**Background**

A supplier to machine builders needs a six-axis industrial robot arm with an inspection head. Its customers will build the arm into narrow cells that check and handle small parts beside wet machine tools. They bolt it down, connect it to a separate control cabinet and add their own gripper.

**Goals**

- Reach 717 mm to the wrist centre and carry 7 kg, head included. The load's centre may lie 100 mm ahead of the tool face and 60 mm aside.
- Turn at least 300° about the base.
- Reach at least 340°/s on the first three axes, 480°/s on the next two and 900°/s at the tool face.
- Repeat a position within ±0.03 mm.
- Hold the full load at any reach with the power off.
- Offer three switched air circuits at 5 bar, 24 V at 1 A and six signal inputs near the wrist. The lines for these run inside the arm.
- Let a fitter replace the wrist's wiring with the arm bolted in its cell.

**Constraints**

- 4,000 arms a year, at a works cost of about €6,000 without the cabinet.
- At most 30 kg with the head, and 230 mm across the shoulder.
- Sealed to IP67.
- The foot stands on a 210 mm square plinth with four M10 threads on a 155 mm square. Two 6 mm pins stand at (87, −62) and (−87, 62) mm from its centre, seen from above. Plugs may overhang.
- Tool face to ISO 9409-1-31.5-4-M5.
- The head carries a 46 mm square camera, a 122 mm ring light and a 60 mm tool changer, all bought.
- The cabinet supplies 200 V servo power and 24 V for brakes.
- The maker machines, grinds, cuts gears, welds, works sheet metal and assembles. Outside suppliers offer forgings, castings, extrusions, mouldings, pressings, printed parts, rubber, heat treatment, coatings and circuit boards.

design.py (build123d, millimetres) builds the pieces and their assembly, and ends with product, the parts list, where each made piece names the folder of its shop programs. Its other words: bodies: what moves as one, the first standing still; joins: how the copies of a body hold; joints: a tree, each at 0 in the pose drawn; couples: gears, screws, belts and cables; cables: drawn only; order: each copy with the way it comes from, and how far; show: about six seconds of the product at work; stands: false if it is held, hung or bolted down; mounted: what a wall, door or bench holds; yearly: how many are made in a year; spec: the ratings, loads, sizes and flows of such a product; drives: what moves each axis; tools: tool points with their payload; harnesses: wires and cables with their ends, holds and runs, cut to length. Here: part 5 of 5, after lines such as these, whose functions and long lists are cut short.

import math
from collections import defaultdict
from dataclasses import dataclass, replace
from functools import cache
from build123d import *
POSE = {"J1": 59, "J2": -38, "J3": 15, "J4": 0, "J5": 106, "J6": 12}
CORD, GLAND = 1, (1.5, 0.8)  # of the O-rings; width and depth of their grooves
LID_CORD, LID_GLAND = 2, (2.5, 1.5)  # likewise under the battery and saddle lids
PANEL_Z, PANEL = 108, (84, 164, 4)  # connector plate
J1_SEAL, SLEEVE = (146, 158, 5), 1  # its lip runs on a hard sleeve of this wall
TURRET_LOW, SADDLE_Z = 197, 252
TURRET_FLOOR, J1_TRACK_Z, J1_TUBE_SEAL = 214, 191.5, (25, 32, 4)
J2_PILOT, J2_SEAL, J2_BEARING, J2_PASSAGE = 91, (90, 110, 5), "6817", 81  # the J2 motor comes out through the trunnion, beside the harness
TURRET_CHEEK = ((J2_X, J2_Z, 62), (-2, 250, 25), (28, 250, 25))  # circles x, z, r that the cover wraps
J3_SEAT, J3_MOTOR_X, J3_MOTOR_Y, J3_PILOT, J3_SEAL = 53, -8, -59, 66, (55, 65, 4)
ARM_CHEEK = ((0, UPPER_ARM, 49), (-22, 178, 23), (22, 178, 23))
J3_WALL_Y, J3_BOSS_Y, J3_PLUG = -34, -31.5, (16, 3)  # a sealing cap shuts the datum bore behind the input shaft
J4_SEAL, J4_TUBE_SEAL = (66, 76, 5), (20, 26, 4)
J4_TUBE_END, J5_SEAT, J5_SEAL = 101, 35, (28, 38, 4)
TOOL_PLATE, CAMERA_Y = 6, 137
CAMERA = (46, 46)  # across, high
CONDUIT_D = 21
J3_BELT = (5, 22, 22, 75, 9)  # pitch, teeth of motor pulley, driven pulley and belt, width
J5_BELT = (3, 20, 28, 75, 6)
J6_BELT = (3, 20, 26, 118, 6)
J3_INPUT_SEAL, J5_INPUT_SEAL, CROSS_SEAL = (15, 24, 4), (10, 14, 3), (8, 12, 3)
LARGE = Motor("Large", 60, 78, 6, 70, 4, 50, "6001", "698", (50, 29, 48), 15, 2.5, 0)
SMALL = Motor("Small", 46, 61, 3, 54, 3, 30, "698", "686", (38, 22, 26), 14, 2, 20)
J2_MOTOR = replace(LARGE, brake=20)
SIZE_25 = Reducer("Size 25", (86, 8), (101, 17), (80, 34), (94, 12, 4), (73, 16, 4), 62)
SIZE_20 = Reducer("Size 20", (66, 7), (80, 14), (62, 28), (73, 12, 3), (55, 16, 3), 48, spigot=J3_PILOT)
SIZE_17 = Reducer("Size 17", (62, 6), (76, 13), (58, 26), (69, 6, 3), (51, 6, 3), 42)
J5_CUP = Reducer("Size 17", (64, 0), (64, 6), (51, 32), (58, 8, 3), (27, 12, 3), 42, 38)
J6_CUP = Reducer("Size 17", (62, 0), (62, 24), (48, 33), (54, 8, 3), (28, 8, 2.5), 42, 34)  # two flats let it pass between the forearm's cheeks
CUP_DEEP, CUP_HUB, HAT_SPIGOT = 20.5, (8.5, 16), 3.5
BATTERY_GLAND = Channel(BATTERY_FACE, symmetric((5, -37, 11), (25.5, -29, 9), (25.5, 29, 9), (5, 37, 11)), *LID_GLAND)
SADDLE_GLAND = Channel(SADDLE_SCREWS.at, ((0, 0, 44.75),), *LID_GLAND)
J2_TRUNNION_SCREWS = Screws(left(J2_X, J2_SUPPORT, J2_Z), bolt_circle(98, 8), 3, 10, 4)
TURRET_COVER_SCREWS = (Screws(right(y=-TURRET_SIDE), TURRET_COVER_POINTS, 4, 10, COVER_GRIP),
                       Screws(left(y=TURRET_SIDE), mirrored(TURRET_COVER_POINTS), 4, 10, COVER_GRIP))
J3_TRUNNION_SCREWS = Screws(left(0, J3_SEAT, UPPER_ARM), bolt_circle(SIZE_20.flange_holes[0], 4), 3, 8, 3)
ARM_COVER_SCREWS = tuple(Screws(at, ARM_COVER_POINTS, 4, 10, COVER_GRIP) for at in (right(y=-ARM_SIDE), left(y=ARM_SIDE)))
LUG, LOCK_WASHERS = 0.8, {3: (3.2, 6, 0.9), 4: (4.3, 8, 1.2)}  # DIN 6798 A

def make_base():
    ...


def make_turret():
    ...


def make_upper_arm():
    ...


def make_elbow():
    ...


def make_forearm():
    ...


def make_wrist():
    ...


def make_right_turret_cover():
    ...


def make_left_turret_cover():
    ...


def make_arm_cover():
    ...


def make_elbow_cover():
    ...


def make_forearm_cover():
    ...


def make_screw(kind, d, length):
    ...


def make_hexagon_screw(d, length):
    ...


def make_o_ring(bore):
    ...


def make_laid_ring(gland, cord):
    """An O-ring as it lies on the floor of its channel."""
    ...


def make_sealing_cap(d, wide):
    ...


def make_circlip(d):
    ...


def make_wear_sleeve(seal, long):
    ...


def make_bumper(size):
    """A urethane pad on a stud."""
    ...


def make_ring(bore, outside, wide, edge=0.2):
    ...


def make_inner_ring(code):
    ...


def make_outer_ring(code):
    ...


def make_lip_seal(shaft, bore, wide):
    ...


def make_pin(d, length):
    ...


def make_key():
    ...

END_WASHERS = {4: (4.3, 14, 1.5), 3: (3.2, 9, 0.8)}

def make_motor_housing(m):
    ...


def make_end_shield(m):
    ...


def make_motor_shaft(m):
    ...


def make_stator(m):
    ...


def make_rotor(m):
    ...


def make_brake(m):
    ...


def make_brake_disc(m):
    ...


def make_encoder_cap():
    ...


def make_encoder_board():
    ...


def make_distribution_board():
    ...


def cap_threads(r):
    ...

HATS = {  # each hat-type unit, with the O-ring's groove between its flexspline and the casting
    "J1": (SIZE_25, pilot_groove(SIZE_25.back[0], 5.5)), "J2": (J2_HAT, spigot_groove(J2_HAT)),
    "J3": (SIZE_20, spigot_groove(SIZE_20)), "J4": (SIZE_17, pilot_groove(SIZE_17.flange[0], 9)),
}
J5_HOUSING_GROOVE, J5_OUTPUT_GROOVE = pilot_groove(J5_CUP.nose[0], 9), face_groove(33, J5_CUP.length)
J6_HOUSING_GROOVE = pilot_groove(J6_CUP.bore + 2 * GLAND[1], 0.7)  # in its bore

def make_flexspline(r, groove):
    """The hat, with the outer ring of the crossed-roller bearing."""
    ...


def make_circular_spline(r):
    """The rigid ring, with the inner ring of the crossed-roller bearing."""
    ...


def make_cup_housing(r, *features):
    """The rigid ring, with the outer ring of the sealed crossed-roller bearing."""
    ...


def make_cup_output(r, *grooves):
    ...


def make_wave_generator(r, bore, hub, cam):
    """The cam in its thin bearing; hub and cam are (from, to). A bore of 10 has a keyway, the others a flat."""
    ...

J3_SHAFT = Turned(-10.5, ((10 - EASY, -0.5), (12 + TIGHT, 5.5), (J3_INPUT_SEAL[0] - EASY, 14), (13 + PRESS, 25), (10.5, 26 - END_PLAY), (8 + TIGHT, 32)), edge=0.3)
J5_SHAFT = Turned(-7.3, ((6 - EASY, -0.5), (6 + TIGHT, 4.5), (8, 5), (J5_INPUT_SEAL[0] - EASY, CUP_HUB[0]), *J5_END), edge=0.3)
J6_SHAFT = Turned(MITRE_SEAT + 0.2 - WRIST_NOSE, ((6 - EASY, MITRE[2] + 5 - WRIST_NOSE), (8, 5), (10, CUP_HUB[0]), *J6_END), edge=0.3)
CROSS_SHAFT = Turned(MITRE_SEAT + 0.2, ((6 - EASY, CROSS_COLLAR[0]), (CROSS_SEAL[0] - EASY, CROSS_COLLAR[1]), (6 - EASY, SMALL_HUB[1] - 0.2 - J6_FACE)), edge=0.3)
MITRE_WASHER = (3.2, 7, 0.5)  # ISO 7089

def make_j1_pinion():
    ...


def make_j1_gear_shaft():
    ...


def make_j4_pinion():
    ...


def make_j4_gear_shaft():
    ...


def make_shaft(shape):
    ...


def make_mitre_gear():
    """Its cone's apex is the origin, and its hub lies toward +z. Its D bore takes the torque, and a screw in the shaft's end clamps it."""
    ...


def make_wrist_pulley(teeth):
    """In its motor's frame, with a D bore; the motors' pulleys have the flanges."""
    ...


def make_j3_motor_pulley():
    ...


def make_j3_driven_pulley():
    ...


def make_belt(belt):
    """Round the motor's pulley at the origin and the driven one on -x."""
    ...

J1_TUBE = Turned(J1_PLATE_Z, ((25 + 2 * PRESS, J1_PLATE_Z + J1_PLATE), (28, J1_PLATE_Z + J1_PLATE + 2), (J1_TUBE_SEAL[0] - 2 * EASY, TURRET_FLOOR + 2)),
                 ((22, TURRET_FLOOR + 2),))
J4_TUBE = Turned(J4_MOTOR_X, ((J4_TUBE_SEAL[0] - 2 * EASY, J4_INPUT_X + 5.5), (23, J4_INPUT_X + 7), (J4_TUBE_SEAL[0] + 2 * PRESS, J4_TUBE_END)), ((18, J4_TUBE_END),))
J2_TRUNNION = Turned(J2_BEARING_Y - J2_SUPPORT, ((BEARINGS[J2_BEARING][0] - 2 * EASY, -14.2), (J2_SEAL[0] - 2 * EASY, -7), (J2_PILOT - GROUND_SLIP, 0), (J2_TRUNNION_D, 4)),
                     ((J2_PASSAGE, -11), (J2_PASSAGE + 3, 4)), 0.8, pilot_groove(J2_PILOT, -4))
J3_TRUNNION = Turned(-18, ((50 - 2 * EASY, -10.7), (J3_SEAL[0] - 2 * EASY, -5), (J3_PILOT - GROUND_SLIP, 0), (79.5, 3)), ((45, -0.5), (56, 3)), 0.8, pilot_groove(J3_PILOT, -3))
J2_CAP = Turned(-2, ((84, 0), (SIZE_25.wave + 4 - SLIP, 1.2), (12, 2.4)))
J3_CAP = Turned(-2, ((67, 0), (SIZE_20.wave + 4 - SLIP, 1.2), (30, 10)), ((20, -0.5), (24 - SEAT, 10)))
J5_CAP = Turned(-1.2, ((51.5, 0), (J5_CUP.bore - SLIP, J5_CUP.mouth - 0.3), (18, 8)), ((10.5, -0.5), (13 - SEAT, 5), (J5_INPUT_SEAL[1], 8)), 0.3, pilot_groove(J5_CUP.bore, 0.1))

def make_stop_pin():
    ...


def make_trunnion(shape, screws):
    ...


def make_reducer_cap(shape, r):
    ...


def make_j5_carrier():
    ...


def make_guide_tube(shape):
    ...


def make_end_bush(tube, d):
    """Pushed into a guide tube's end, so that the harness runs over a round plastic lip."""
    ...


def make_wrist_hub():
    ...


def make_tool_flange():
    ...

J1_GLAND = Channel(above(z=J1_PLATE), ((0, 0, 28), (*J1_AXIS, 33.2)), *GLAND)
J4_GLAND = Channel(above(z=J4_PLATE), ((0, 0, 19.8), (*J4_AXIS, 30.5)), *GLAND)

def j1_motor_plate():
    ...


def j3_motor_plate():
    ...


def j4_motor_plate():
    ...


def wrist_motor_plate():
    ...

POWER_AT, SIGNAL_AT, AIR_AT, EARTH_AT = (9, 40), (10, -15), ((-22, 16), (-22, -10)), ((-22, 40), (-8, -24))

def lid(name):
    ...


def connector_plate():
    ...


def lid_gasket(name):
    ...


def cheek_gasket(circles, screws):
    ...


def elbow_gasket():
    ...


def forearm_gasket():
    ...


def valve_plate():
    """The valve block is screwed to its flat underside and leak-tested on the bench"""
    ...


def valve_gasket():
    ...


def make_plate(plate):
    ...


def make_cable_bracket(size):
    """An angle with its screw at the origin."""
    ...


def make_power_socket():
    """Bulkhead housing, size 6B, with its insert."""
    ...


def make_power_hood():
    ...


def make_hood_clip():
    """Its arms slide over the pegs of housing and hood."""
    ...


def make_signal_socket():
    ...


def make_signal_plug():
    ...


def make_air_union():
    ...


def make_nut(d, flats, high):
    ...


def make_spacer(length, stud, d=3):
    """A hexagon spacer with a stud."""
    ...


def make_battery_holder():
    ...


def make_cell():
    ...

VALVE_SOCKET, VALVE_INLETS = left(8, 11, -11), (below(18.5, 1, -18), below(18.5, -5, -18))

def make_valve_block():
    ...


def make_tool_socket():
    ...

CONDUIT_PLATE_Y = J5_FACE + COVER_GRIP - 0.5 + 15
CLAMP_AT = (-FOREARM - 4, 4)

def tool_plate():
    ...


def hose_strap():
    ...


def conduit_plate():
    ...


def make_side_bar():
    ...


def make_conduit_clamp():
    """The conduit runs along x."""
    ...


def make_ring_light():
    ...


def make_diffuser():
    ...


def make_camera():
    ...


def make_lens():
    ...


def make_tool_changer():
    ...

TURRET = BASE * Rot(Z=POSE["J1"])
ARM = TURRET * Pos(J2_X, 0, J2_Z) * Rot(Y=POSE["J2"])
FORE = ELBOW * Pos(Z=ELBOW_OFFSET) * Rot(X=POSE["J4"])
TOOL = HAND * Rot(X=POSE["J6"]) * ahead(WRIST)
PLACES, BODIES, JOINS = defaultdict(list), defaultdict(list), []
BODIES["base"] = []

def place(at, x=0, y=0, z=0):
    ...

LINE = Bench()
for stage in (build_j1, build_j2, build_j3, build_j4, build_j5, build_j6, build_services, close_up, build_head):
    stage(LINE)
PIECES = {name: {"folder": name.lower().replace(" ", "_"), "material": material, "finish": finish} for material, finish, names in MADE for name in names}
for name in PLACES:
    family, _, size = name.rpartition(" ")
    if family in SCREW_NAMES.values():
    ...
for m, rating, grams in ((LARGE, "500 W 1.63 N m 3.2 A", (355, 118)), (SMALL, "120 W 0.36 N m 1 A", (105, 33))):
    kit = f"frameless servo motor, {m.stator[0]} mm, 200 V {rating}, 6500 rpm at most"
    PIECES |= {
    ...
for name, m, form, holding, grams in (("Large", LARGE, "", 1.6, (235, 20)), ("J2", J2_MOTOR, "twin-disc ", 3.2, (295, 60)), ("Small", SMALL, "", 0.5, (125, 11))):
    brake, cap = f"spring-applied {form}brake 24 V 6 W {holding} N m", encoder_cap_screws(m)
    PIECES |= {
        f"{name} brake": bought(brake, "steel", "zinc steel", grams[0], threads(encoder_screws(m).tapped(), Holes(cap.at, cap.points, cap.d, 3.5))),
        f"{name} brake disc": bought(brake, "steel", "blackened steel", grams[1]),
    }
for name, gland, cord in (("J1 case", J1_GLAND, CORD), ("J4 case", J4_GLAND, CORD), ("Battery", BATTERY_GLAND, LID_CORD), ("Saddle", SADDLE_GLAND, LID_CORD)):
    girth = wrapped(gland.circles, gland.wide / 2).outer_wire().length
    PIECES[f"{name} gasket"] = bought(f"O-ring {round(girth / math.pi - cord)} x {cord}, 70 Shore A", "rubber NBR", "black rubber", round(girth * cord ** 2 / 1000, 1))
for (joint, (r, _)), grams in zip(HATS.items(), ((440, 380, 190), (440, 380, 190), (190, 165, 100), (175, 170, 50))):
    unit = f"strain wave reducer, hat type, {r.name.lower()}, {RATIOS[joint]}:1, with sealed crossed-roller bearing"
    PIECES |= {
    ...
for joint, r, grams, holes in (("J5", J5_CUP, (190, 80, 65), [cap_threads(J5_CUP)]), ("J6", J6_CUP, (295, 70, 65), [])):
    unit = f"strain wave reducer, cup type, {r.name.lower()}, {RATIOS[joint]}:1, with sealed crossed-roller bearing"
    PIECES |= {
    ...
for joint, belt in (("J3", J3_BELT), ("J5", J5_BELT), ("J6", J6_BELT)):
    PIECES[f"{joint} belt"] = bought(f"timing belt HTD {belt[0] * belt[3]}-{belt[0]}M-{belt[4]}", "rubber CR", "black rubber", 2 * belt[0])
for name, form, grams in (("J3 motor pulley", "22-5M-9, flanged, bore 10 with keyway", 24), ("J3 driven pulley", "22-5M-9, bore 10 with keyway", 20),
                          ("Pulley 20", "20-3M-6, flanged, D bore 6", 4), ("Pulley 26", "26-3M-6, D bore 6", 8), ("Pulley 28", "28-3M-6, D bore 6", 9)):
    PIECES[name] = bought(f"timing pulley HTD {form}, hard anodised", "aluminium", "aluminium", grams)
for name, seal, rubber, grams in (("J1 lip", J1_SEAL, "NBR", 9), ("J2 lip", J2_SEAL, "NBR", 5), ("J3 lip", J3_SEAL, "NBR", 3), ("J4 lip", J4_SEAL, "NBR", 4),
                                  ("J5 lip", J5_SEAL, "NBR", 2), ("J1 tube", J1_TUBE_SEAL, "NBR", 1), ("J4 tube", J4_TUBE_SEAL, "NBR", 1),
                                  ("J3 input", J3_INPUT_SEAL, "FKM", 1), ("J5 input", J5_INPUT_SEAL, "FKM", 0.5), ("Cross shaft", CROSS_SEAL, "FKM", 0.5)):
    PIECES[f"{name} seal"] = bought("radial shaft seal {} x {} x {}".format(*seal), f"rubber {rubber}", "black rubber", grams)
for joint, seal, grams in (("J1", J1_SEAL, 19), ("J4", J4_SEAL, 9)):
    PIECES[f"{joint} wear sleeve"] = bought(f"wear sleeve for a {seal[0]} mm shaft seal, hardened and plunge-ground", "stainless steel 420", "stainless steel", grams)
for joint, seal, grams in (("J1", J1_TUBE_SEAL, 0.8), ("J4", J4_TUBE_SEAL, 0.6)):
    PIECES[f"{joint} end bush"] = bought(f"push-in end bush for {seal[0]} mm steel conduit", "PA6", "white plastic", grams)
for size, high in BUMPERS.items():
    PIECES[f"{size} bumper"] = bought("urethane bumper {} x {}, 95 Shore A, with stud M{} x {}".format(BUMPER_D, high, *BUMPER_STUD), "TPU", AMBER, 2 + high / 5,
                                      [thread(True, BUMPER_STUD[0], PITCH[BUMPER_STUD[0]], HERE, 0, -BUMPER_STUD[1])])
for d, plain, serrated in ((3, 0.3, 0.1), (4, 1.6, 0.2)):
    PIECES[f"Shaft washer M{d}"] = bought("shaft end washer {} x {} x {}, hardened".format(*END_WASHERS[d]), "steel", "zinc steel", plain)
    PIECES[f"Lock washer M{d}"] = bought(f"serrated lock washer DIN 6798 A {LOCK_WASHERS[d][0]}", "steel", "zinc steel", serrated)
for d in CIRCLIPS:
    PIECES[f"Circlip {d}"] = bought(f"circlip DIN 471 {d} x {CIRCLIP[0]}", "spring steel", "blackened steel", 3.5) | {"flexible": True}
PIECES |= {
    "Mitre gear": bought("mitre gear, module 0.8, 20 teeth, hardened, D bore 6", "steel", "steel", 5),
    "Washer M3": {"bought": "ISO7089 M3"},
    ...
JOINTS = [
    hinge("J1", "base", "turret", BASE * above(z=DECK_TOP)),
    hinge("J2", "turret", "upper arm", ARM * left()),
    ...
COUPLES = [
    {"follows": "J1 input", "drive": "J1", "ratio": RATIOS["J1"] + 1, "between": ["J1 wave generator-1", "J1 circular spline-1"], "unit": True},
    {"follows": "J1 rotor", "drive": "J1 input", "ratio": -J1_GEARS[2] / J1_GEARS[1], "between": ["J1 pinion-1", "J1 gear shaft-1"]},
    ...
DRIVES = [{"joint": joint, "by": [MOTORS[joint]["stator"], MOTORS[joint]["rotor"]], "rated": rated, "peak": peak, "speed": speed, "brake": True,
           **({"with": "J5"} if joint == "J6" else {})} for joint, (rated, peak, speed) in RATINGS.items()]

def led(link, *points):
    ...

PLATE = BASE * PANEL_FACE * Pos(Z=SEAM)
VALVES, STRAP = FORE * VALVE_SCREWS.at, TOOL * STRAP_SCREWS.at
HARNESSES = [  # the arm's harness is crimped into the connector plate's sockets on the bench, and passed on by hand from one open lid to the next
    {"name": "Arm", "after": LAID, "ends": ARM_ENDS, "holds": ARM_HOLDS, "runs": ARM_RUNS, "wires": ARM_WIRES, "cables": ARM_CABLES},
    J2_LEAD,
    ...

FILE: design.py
def hanging(d, *stretches):
    """A cable through points, stretch by stretch: (body, link, points)."""
    points = [(body, Vector(at)) for body, link, *way in stretches for at in led(link, *way)]
    ways = [(points[min(k + 1, len(points) - 1)][1] - points[max(k - 1, 0)][1]).normalized() for k in range(len(points))]
    return {"d": d, "finish": "black rubber", "through": [[body, list(at), list(way)] for (body, at), way in zip(points, ways)]}


# The cell's own dress pack (camera: power over Ethernet; ring light: 24 V 0.35 A; air for the tool changer) hangs outside the arm.
# It is cut for the cell's program, not for the axes' whole travel. The conduit hangs free from its clamp to the cell's frame;
MOUTH = (-CLAMP_AT[0], CONDUIT_PLATE_Y + 5 + CONDUIT_D / 2, CLAMP_AT[1])
DRESS_PACK = [
    hanging(CONDUIT_D, ("forearm", FORE, (MOUTH[0] + 10, *MOUTH[1:]), (MOUTH[0] - 20, *MOUTH[1:]), (196, 72, 11)), ("elbow", FORE, (63, 72, 46), (-89, 72, 87)),
            ("upper arm", ARM, (-118, 70, 482), (-99, 70, 397), (-80, 36, 310), (-72, 8, 190), (-88, 8, 70)),
            ("turret", TURRET, (-110, 63, 285), (-110, 112, 261), (-110, 156, 278), (-110, 247, 349))),
    hanging(8, ("flange", TOOL, (0, CAMERA_Y, -CAMERA[1] - 4), (0, 135, -88), (0, 127, -131), (0, 96, -157), (0, 58, -153), (-4, 73, -120), (-8, 105, -99),
                (-8, 122, -115), (-8, 96, -155), (-8, 53, -158), (-20, 48, -128), (-52, 34, -95), (-62, 16, -58)),
            ("forearm", FORE, (296, -60, -8), (292, -42, 36), (300, 20, 41), (332, 66, 36), (362, 74, 22), (MOUTH[0] + 10, MOUTH[1], MOUTH[2] + 4))),
    hanging(5, ("flange", TOOL, (-50, CAMERA_Y - 20, TOOL_PLATE), (-50, 108, -45), (-44, 74, -88)),
            ("forearm", FORE, (352, -34, 34), (322, -5, 39), (336, 40, 37), (358, 60, 24), (362, 68, 8), (MOUTH[0] + 10, MOUTH[1] - 4, MOUTH[2] - 2))),
    hanging(4, ("flange", TOOL, (32, -14, 21), (28, -34, 14), (62, -36, -14)), ("forearm", FORE, (350, 76, -40), (368, 76, -12), (MOUTH[0] + 10, MOUTH[1] + 3, MOUTH[2] - 4))),
]


def copies(piece, shape):
    return [at * shape for at in PLACES[piece]]


if __name__ == "__main__":
    assembly = Compound(children=[
        *copies("Base", make_base()),  # Base
        *copies("J1 gear shaft", make_j1_gear_shaft()),  # J1 gear shaft
        *copies("Circlip 35", make_circlip(35)),  # Circlip 35
        *copies("J1 flexspline", make_flexspline(*HATS["J1"])),  # J1 flexspline
        *copies("J1 circular spline", make_circular_spline(SIZE_25)),  # J1 circular spline
        *copies("J1 wave generator", make_wave_generator(SIZE_25, 33, (16, 33), (23, 32))),  # J1 wave generator
        *copies("Dowel 4x12", make_pin(4, 12)),  # Dowel 4x12
        *copies("J1 case gasket", make_laid_ring(J1_GLAND, CORD)),  # J1 case gasket
        *copies("Large motor housing", make_motor_housing(LARGE)),  # Large motor housing
        *copies("Large stator", make_stator(LARGE)),  # Large stator
        *copies("Large motor shaft", make_motor_shaft(LARGE)),  # Large motor shaft
        *copies("Large rotor", make_rotor(LARGE)),  # Large rotor
        *copies("Large end shield", make_end_shield(LARGE)),  # Large end shield
        *copies("Large brake", make_brake(LARGE)),  # Large brake
        *copies("Large brake disc", make_brake_disc(LARGE)),  # Large brake disc
        *copies("Encoder magnet", make_pin(6, 2.5)),  # Encoder magnet
        *copies("Encoder board", make_encoder_board()),  # Encoder board
        *copies("Encoder cap", make_encoder_cap()),  # Encoder cap
        *copies("Large shaft seal", make_lip_seal(*LARGE.seal)),  # Large shaft seal
        *copies("J1 motor plate", make_plate(j1_motor_plate())),  # J1 motor plate
        *copies("Key", make_key()),  # Key
        *copies("J1 pinion", make_j1_pinion()),  # J1 pinion
        *copies("Shaft washer M4", make_ring(*END_WASHERS[4])),  # Shaft washer M4
        *copies("J1 guide tube", make_guide_tube(J1_TUBE)),  # J1 guide tube
        *copies("J1 end bush", make_end_bush(J1_TUBE, J1_TUBE_SEAL[0])),  # J1 end bush
        *copies("Tall cable bracket", make_cable_bracket("Tall")),  # Tall cable bracket
        *copies("Long cable bracket", make_cable_bracket("Long")),  # Long cable bracket
        *copies("Plug M4x3", make_screw("ISO4026", 4, 3)),  # Plug M4x3
        *copies("Stop pin", make_stop_pin()),  # Stop pin
        *copies("J1 lip seal", make_lip_seal(*J1_SEAL)),  # J1 lip seal
        *copies("Turret", make_turret()),  # Turret
        *copies("J1 wear sleeve", make_wear_sleeve(J1_SEAL, TURRET_LOW - J1_TRACK_Z)),  # J1 wear sleeve
        *copies("High bumper", make_bumper("High")),  # High bumper
        *copies("Low bumper", make_bumper("Low")),  # Low bumper
        *copies("J1 tube seal", make_lip_seal(*J1_TUBE_SEAL)),  # J1 tube seal
        *copies("Upper arm", make_upper_arm()),  # Upper arm
        *copies("J2 flexspline", make_flexspline(*HATS["J2"])),  # J2 flexspline
        *copies("J2 circular spline", make_circular_spline(SIZE_25)),  # J2 circular spline
        *copies("J2 wave generator", make_wave_generator(SIZE_25, 10, (23, 34), (23, 32))),  # J2 wave generator
        *copies("J2 motor shaft", make_motor_shaft(J2_MOTOR)),  # J2 motor shaft
        *copies("J2 brake", make_brake(J2_MOTOR)),  # J2 brake
        *copies("J2 brake disc", make_brake_disc(J2_MOTOR)),  # J2 brake disc
        *copies("J2 grease cap", make_reducer_cap(J2_CAP, SIZE_25)),  # J2 grease cap
        *copies("J2 lip seal", make_lip_seal(*J2_SEAL)),  # J2 lip seal
        *copies("J2 trunnion", make_trunnion(J2_TRUNNION, J2_TRUNNION_SCREWS)),  # J2 trunnion
        *copies("Short cable bracket", make_cable_bracket("Short")),  # Short cable bracket
        *copies("Elbow", make_elbow()),  # Elbow
        *copies("J4 wear sleeve", make_wear_sleeve(J4_SEAL, J4_SEAL[2] + 1)),  # J4 wear sleeve
        *copies("J3 sealing cap", make_sealing_cap(*J3_PLUG)),  # J3 sealing cap
        *copies("J3 flexspline", make_flexspline(*HATS["J3"])),  # J3 flexspline
        *copies("J3 circular spline", make_circular_spline(SIZE_20)),  # J3 circular spline
        *copies("J3 input shaft", make_shaft(J3_SHAFT)),  # J3 input shaft
        *copies("J3 wave generator", make_wave_generator(SIZE_20, 13, (14, 25), (18, 25))),  # J3 wave generator
        *copies("J3 bearing cap", make_reducer_cap(J3_CAP, SIZE_20)),  # J3 bearing cap
        *copies("J3 input seal", make_lip_seal(*J3_INPUT_SEAL)),  # J3 input seal
        *copies("J3 driven pulley", make_j3_driven_pulley()),  # J3 driven pulley
        *copies("J3 motor plate", make_plate(j3_motor_plate())),  # J3 motor plate
        *copies("J3 motor pulley", make_j3_motor_pulley()),  # J3 motor pulley
        *copies("J3 belt", make_belt(J3_BELT)),  # J3 belt
        *copies("J3 lip seal", make_lip_seal(*J3_SEAL)),  # J3 lip seal

        *copies("J3 trunnion", make_trunnion(J3_TRUNNION, J3_TRUNNION_SCREWS)),  # J3 trunnion
        *copies("J4 gear shaft", make_j4_gear_shaft()),  # J4 gear shaft
        *copies("Circlip 30", make_circlip(30)),  # Circlip 30
        *copies("J4 wave generator", make_wave_generator(SIZE_17, 27, (15, 24), (17, 24))),  # J4 wave generator
        *copies("Forearm", make_forearm()),  # Forearm
        *copies("J4 guide tube", make_guide_tube(J4_TUBE)),  # J4 guide tube
        *copies("J4 end bush", make_end_bush(J4_TUBE, J4_TUBE_SEAL[0])),  # J4 end bush
        *copies("J4 flexspline", make_flexspline(*HATS["J4"])),  # J4 flexspline
        *copies("J4 circular spline", make_circular_spline(SIZE_17)),  # J4 circular spline
        *copies("J4 lip seal", make_lip_seal(*J4_SEAL)),  # J4 lip seal
        *copies("Valve block", make_valve_block()),  # Valve block
        *copies("Valve gasket", make_plate(valve_gasket())),  # Valve gasket
        *copies("Valve plate", make_plate(valve_plate())),  # Valve plate
        *copies("Plug M5x5", make_screw("ISO4026", 5, 5)),  # Plug M5x5
        *copies("Tool socket", make_tool_socket()),  # Tool socket
        *copies("Medium cable bracket", make_cable_bracket("Medium")),  # Medium cable bracket
        *copies("Dowel 3x10", make_pin(3, 10)),  # Dowel 3x10
        *copies("Small motor housing", make_motor_housing(SMALL)),  # Small motor housing
        *copies("Small stator", make_stator(SMALL)),  # Small stator
        *copies("Small motor shaft", make_motor_shaft(SMALL)),  # Small motor shaft
        *copies("Small rotor", make_rotor(SMALL)),  # Small rotor
        *copies("Small end shield", make_end_shield(SMALL)),  # Small end shield
        *copies("Small brake", make_brake(SMALL)),  # Small brake
        *copies("Small brake disc", make_brake_disc(SMALL)),  # Small brake disc
        *copies("Small shaft seal", make_lip_seal(*SMALL.seal)),  # Small shaft seal
        *copies("J4 motor plate", make_plate(j4_motor_plate())),  # J4 motor plate
        *copies("J4 tube seal", make_lip_seal(*J4_TUBE_SEAL)),  # J4 tube seal
        *copies("J4 pinion", make_j4_pinion()),  # J4 pinion
        *copies("Shaft washer M3", make_ring(*END_WASHERS[3])),  # Shaft washer M3
        *copies("Set screw M3x3", make_screw("ISO4026", 3, 3)),  # Set screw M3x3
        *copies("J4 case gasket", make_laid_ring(J4_GLAND, CORD)),  # J4 case gasket
        *copies("Wrist", make_wrist()),  # Wrist
        *copies("J5 bearing cap", make_reducer_cap(J5_CAP, J5_CUP)),  # J5 bearing cap
        *copies("J5 input seal", make_lip_seal(*J5_INPUT_SEAL)),  # J5 input seal
        *copies("J5 reducer housing", make_cup_housing(J5_CUP, J5_HOUSING_GROOVE, cap_threads(J5_CUP))),  # J5 reducer housing
        *copies("J5 reducer output", make_cup_output(J5_CUP, J5_OUTPUT_GROOVE)),  # J5 reducer output
        *copies("J5 input shaft", make_shaft(J5_SHAFT)),  # J5 input shaft
        *copies("J5 wave generator", make_wave_generator(J5_CUP, 8, CUP_HUB, J5_CUP.cam)),  # J5 wave generator
        *copies("Pulley 28", make_wrist_pulley(28)),  # Pulley 28
        *copies("Wrist motor plate", make_plate(wrist_motor_plate())),  # Wrist motor plate
        *copies("Pulley 20", make_wrist_pulley(20)),  # Pulley 20
        *copies("J5 belt", make_belt(J5_BELT)),  # J5 belt
        *copies("J6 input shaft", make_shaft(J6_SHAFT)),  # J6 input shaft
        *copies("J6 wave generator", make_wave_generator(J6_CUP, 8, CUP_HUB, J6_CUP.cam)),  # J6 wave generator
        *copies("Mitre gear", make_mitre_gear()),  # Mitre gear
        *copies("Washer M3", make_ring(*MITRE_WASHER, 0.05)),  # Washer M3
        *copies("J6 reducer housing", make_cup_housing(J6_CUP, J6_HOUSING_GROOVE)),  # J6 reducer housing
        *copies("J6 reducer output", make_cup_output(J6_CUP)),  # J6 reducer output
        *copies("Tool flange", make_tool_flange()),  # Tool flange
        *copies("Wrist hub", make_wrist_hub()),  # Wrist hub
        *copies("Cross shaft", make_shaft(CROSS_SHAFT)),  # Cross shaft
        *copies("Cross shaft seal", make_lip_seal(*CROSS_SEAL)),  # Cross shaft seal
        *copies("J5 bearing carrier", make_j5_carrier()),  # J5 bearing carrier
        *copies("J5 lip seal", make_lip_seal(*J5_SEAL)),  # J5 lip seal
        *copies("Pulley 26", make_wrist_pulley(26)),  # Pulley 26
        *copies("J6 belt", make_belt(J6_BELT)),  # J6 belt
        *copies("Connector plate", make_plate(connector_plate())),  # Connector plate
        *copies("Power socket", make_power_socket()),  # Power socket
        *copies("Signal socket", make_signal_socket()),  # Signal socket
        *copies("Air union", make_air_union()),  # Air union
        *copies("Union nut", make_nut(10, 13, 3)),  # Union nut
        *copies("Lock washer M4", make_ring(*LOCK_WASHERS[4])),  # Lock washer M4
        *copies("Board spacer", make_spacer(8, 3)),  # Board spacer
        *copies("Distribution board", make_distribution_board()),  # Distribution board
        *copies("Connector gasket", make_plate(lid_gasket("Connector"))),  # Connector gasket
        *copies("Battery holder", make_battery_holder()),  # Battery holder
        *copies("Cell", make_cell()),  # Cell
        *copies("Power hood", make_power_hood()),  # Power hood
        *copies("Hood clip", make_hood_clip()),  # Hood clip
        *copies("Signal plug", make_signal_plug()),  # Signal plug
        *copies("Lock washer M3", make_ring(*LOCK_WASHERS[3])),  # Lock washer M3
        *copies("Saddle gasket", make_laid_ring(SADDLE_GLAND, LID_CORD)),  # Saddle gasket
        *copies("Saddle lid", make_plate(lid("Saddle"))),  # Saddle lid
        *copies("Bottom gasket", make_plate(lid_gasket("Bottom"))),  # Bottom gasket
        *copies("Bottom plate", make_plate(lid("Bottom"))),  # Bottom plate
        *copies("Battery gasket", make_laid_ring(BATTERY_GLAND, LID_CORD)),  # Battery gasket
        *copies("Battery lid", make_plate(lid("Battery"))),  # Battery lid
        *copies("Turret gasket", make_plate(cheek_gasket(TURRET_CHEEK, TURRET_COVER_SCREWS[0]))),  # Turret gasket
        *copies("Right turret cover", make_right_turret_cover()),  # Right turret cover
        *copies("Left turret cover", make_left_turret_cover()),  # Left turret cover
        *copies("Arm gasket", make_plate(cheek_gasket(ARM_CHEEK, ARM_COVER_SCREWS[0]))),  # Arm gasket
        *copies("Arm cover", make_arm_cover()),  # Arm cover
        *copies("Elbow gasket", make_plate(elbow_gasket())),  # Elbow gasket
        *copies("Elbow cover", make_elbow_cover()),  # Elbow cover
        *copies("Forearm gasket", make_plate(forearm_gasket())),  # Forearm gasket
        *copies("Forearm cover", make_forearm_cover()),  # Forearm cover
        *copies("Tool plate", make_plate(tool_plate())),  # Tool plate
        *copies("Camera", make_camera()),  # Camera
        *copies("Lens", make_lens()),  # Lens
        *copies("Ring light", make_ring_light()),  # Ring light
        *copies("Diffuser", make_diffuser()),  # Diffuser
        *copies("Side bar", make_side_bar()),  # Side bar
        *copies("Hose strap", make_plate(hose_strap())),  # Hose strap
        *copies("Tool pin", make_pin(5, 12)),  # Tool pin
        *copies("Tool changer", make_tool_changer()),  # Tool changer
        *copies("Conduit spacer", make_spacer(15, 8, 4)),  # Conduit spacer
        *copies("Conduit plate", make_plate(conduit_plate())),  # Conduit plate
        *copies("Conduit clamp", make_conduit_clamp()),  # Conduit clamp
        *copies("Bearing 6001 inner", make_inner_ring("6001")),  # Bearing 6001 inner
        *copies("Bearing 6001 outer", make_outer_ring("6001")),  # Bearing 6001 outer
        *copies("Bearing 6706 inner", make_inner_ring("6706")),  # Bearing 6706 inner
        *copies("Bearing 6706 outer", make_outer_ring("6706")),  # Bearing 6706 outer
        *copies("Bearing 6805 inner", make_inner_ring("6805")),  # Bearing 6805 inner
        *copies("Bearing 6805 outer", make_outer_ring("6805")),  # Bearing 6805 outer
        *copies("Bearing 6806 inner", make_inner_ring("6806")),  # Bearing 6806 inner
        *copies("Bearing 6806 outer", make_outer_ring("6806")),  # Bearing 6806 outer
        *copies("Bearing 6807 inner", make_inner_ring("6807")),  # Bearing 6807 inner
        *copies("Bearing 6807 outer", make_outer_ring("6807")),  # Bearing 6807 outer
        *copies("Bearing 6810 inner", make_inner_ring("6810")),  # Bearing 6810 inner
        *copies("Bearing 6810 outer", make_outer_ring("6810")),  # Bearing 6810 outer
        *copies("Bearing 6817 inner", make_inner_ring("6817")),  # Bearing 6817 inner
        *copies("Bearing 6817 outer", make_outer_ring("6817")),  # Bearing 6817 outer
        *copies("Bearing 686 inner", make_inner_ring("686")),  # Bearing 686 inner
        *copies("Bearing 686 outer", make_outer_ring("686")),  # Bearing 686 outer
        *copies("Bearing 6901 inner", make_inner_ring("6901")),  # Bearing 6901 inner
        *copies("Bearing 6901 outer", make_outer_ring("6901")),  # Bearing 6901 outer
        *copies("Bearing 696 inner", make_inner_ring("696")),  # Bearing 696 inner
        *copies("Bearing 696 outer", make_outer_ring("696")),  # Bearing 696 outer
        *copies("Bearing 698 inner", make_inner_ring("698")),  # Bearing 698 inner
        *copies("Bearing 698 outer", make_outer_ring("698")),  # Bearing 698 outer
        *copies("Button screw M3x12", make_screw("ISO7380", 3, 12)),  # Button screw M3x12
        *copies("Button screw M3x6", make_screw("ISO7380", 3, 6)),  # Button screw M3x6
        *copies("Button screw M3x8", make_screw("ISO7380", 3, 8)),  # Button screw M3x8
        *copies("Button screw M4x10", make_screw("ISO7380", 4, 10)),  # Button screw M4x10
        *copies("Button screw M4x8", make_screw("ISO7380", 4, 8)),  # Button screw M4x8
        *copies("Hexagon screw M3x8", make_hexagon_screw(3, 8)),  # Hexagon screw M3x8
        *copies("O-ring 28", make_o_ring(28)),  # O-ring 28
        *copies("O-ring 31", make_o_ring(31)),  # O-ring 31
        *copies("O-ring 33", make_o_ring(33)),  # O-ring 33
        *copies("O-ring 41.5", make_o_ring(41.5)),  # O-ring 41.5
        *copies("O-ring 43", make_o_ring(43)),  # O-ring 43
        *copies("O-ring 48", make_o_ring(48)),  # O-ring 48
        *copies("O-ring 49", make_o_ring(49)),  # O-ring 49
        *copies("O-ring 52", make_o_ring(52)),  # O-ring 52
        *copies("O-ring 56", make_o_ring(56)),  # O-ring 56
        *copies("O-ring 60", make_o_ring(60)),  # O-ring 60
        *copies("O-ring 64", make_o_ring(64)),  # O-ring 64
        *copies("O-ring 66", make_o_ring(66)),  # O-ring 66
        *copies("O-ring 74", make_o_ring(74)),  # O-ring 74
        *copies("O-ring 78", make_o_ring(78)),  # O-ring 78
        *copies("O-ring 84", make_o_ring(84)),  # O-ring 84
        *copies("O-ring 89", make_o_ring(89)),  # O-ring 89
        *copies("Screw M2.5x12", make_screw("ISO4762", 2.5, 12)),  # Screw M2.5x12
        *copies("Screw M2.5x25", make_screw("ISO4762", 2.5, 25)),  # Screw M2.5x25
        *copies("Screw M2.5x30", make_screw("ISO4762", 2.5, 30)),  # Screw M2.5x30
        *copies("Screw M2.5x6", make_screw("ISO4762", 2.5, 6)),  # Screw M2.5x6
        *copies("Screw M2x25", make_screw("ISO4762", 2, 25)),  # Screw M2x25
        *copies("Screw M2x4", make_screw("ISO4762", 2, 4)),  # Screw M2x4
        *copies("Screw M2x5", make_screw("ISO4762", 2, 5)),  # Screw M2x5
        *copies("Screw M3x10", make_screw("ISO4762", 3, 10)),  # Screw M3x10
        *copies("Screw M3x12", make_screw("ISO4762", 3, 12)),  # Screw M3x12
        *copies("Screw M3x16", make_screw("ISO4762", 3, 16)),  # Screw M3x16
        *copies("Screw M3x30", make_screw("ISO4762", 3, 30)),  # Screw M3x30
        *copies("Screw M3x6", make_screw("ISO4762", 3, 6)),  # Screw M3x6
        *copies("Screw M3x8", make_screw("ISO4762", 3, 8)),  # Screw M3x8
        *copies("Screw M4x10", make_screw("ISO4762", 4, 10)),  # Screw M4x10
        *copies("Screw M4x12", make_screw("ISO4762", 4, 12)),  # Screw M4x12
        *copies("Screw M4x16", make_screw("ISO4762", 4, 16)),  # Screw M4x16
        *copies("Screw M4x6", make_screw("ISO4762", 4, 6)),  # Screw M4x6
        *copies("Screw M4x8", make_screw("ISO4762", 4, 8)),  # Screw M4x8
        *copies("Screw M5x30", make_screw("ISO4762", 5, 30)),  # Screw M5x30
    ])

product = {
    "name": "Six-axis industrial robot arm with inspection head",
    "yearly": 4000,
    "pieces": PIECES,
    "bodies": dict(BODIES),
    "joins": JOINS,  # every screw and plug also goes in with sealing threadlocker
    "joints": JOINTS,
    "couples": COUPLES,
    "drives": DRIVES,
    "tools": [{"on": "Tool flange-1", "at": place(TOOL), "payload_kg": 7}],
    "harnesses": HARNESSES,
    "cables": DRESS_PACK,
    "order": LINE.steps,  # the belts are closed loops, laid over the pulleys and tensioned by sliding their motors
    "stands": False,
    "mounted": ["Base-1"],  # by the cell's four M10 bolts
    "show": [
        {"move": {"J1": -50, "J2": 60, "J3": -25, "J5": -28}, "seconds": 1.5},
        {"move": {"J1": -75, "J4": 35, "J5": -45, "J6": -35}, "seconds": 1},
        {"move": {"J1": -25, "J4": -35, "J6": 25}, "seconds": 1.2},
        {"move": {"J1": -59, "J2": 45, "J3": -10, "J4": 0, "J5": -130, "J6": -12}, "seconds": 1.3},
        {"move": dict.fromkeys(POSE, 0), "seconds": 1.5},
    ],
    "spec": {
        "grams": 26000,  # 25 kg and the inspection head
        "ip": 67,
        "flows": [{"of": "air", "bar": 5, "in": place(PLATE, *AIR_AT[0], PANEL[2] + 18), "out": place(VALVES * VALVE_INLETS[0], z=-7), "bore": 2}],
    },
}
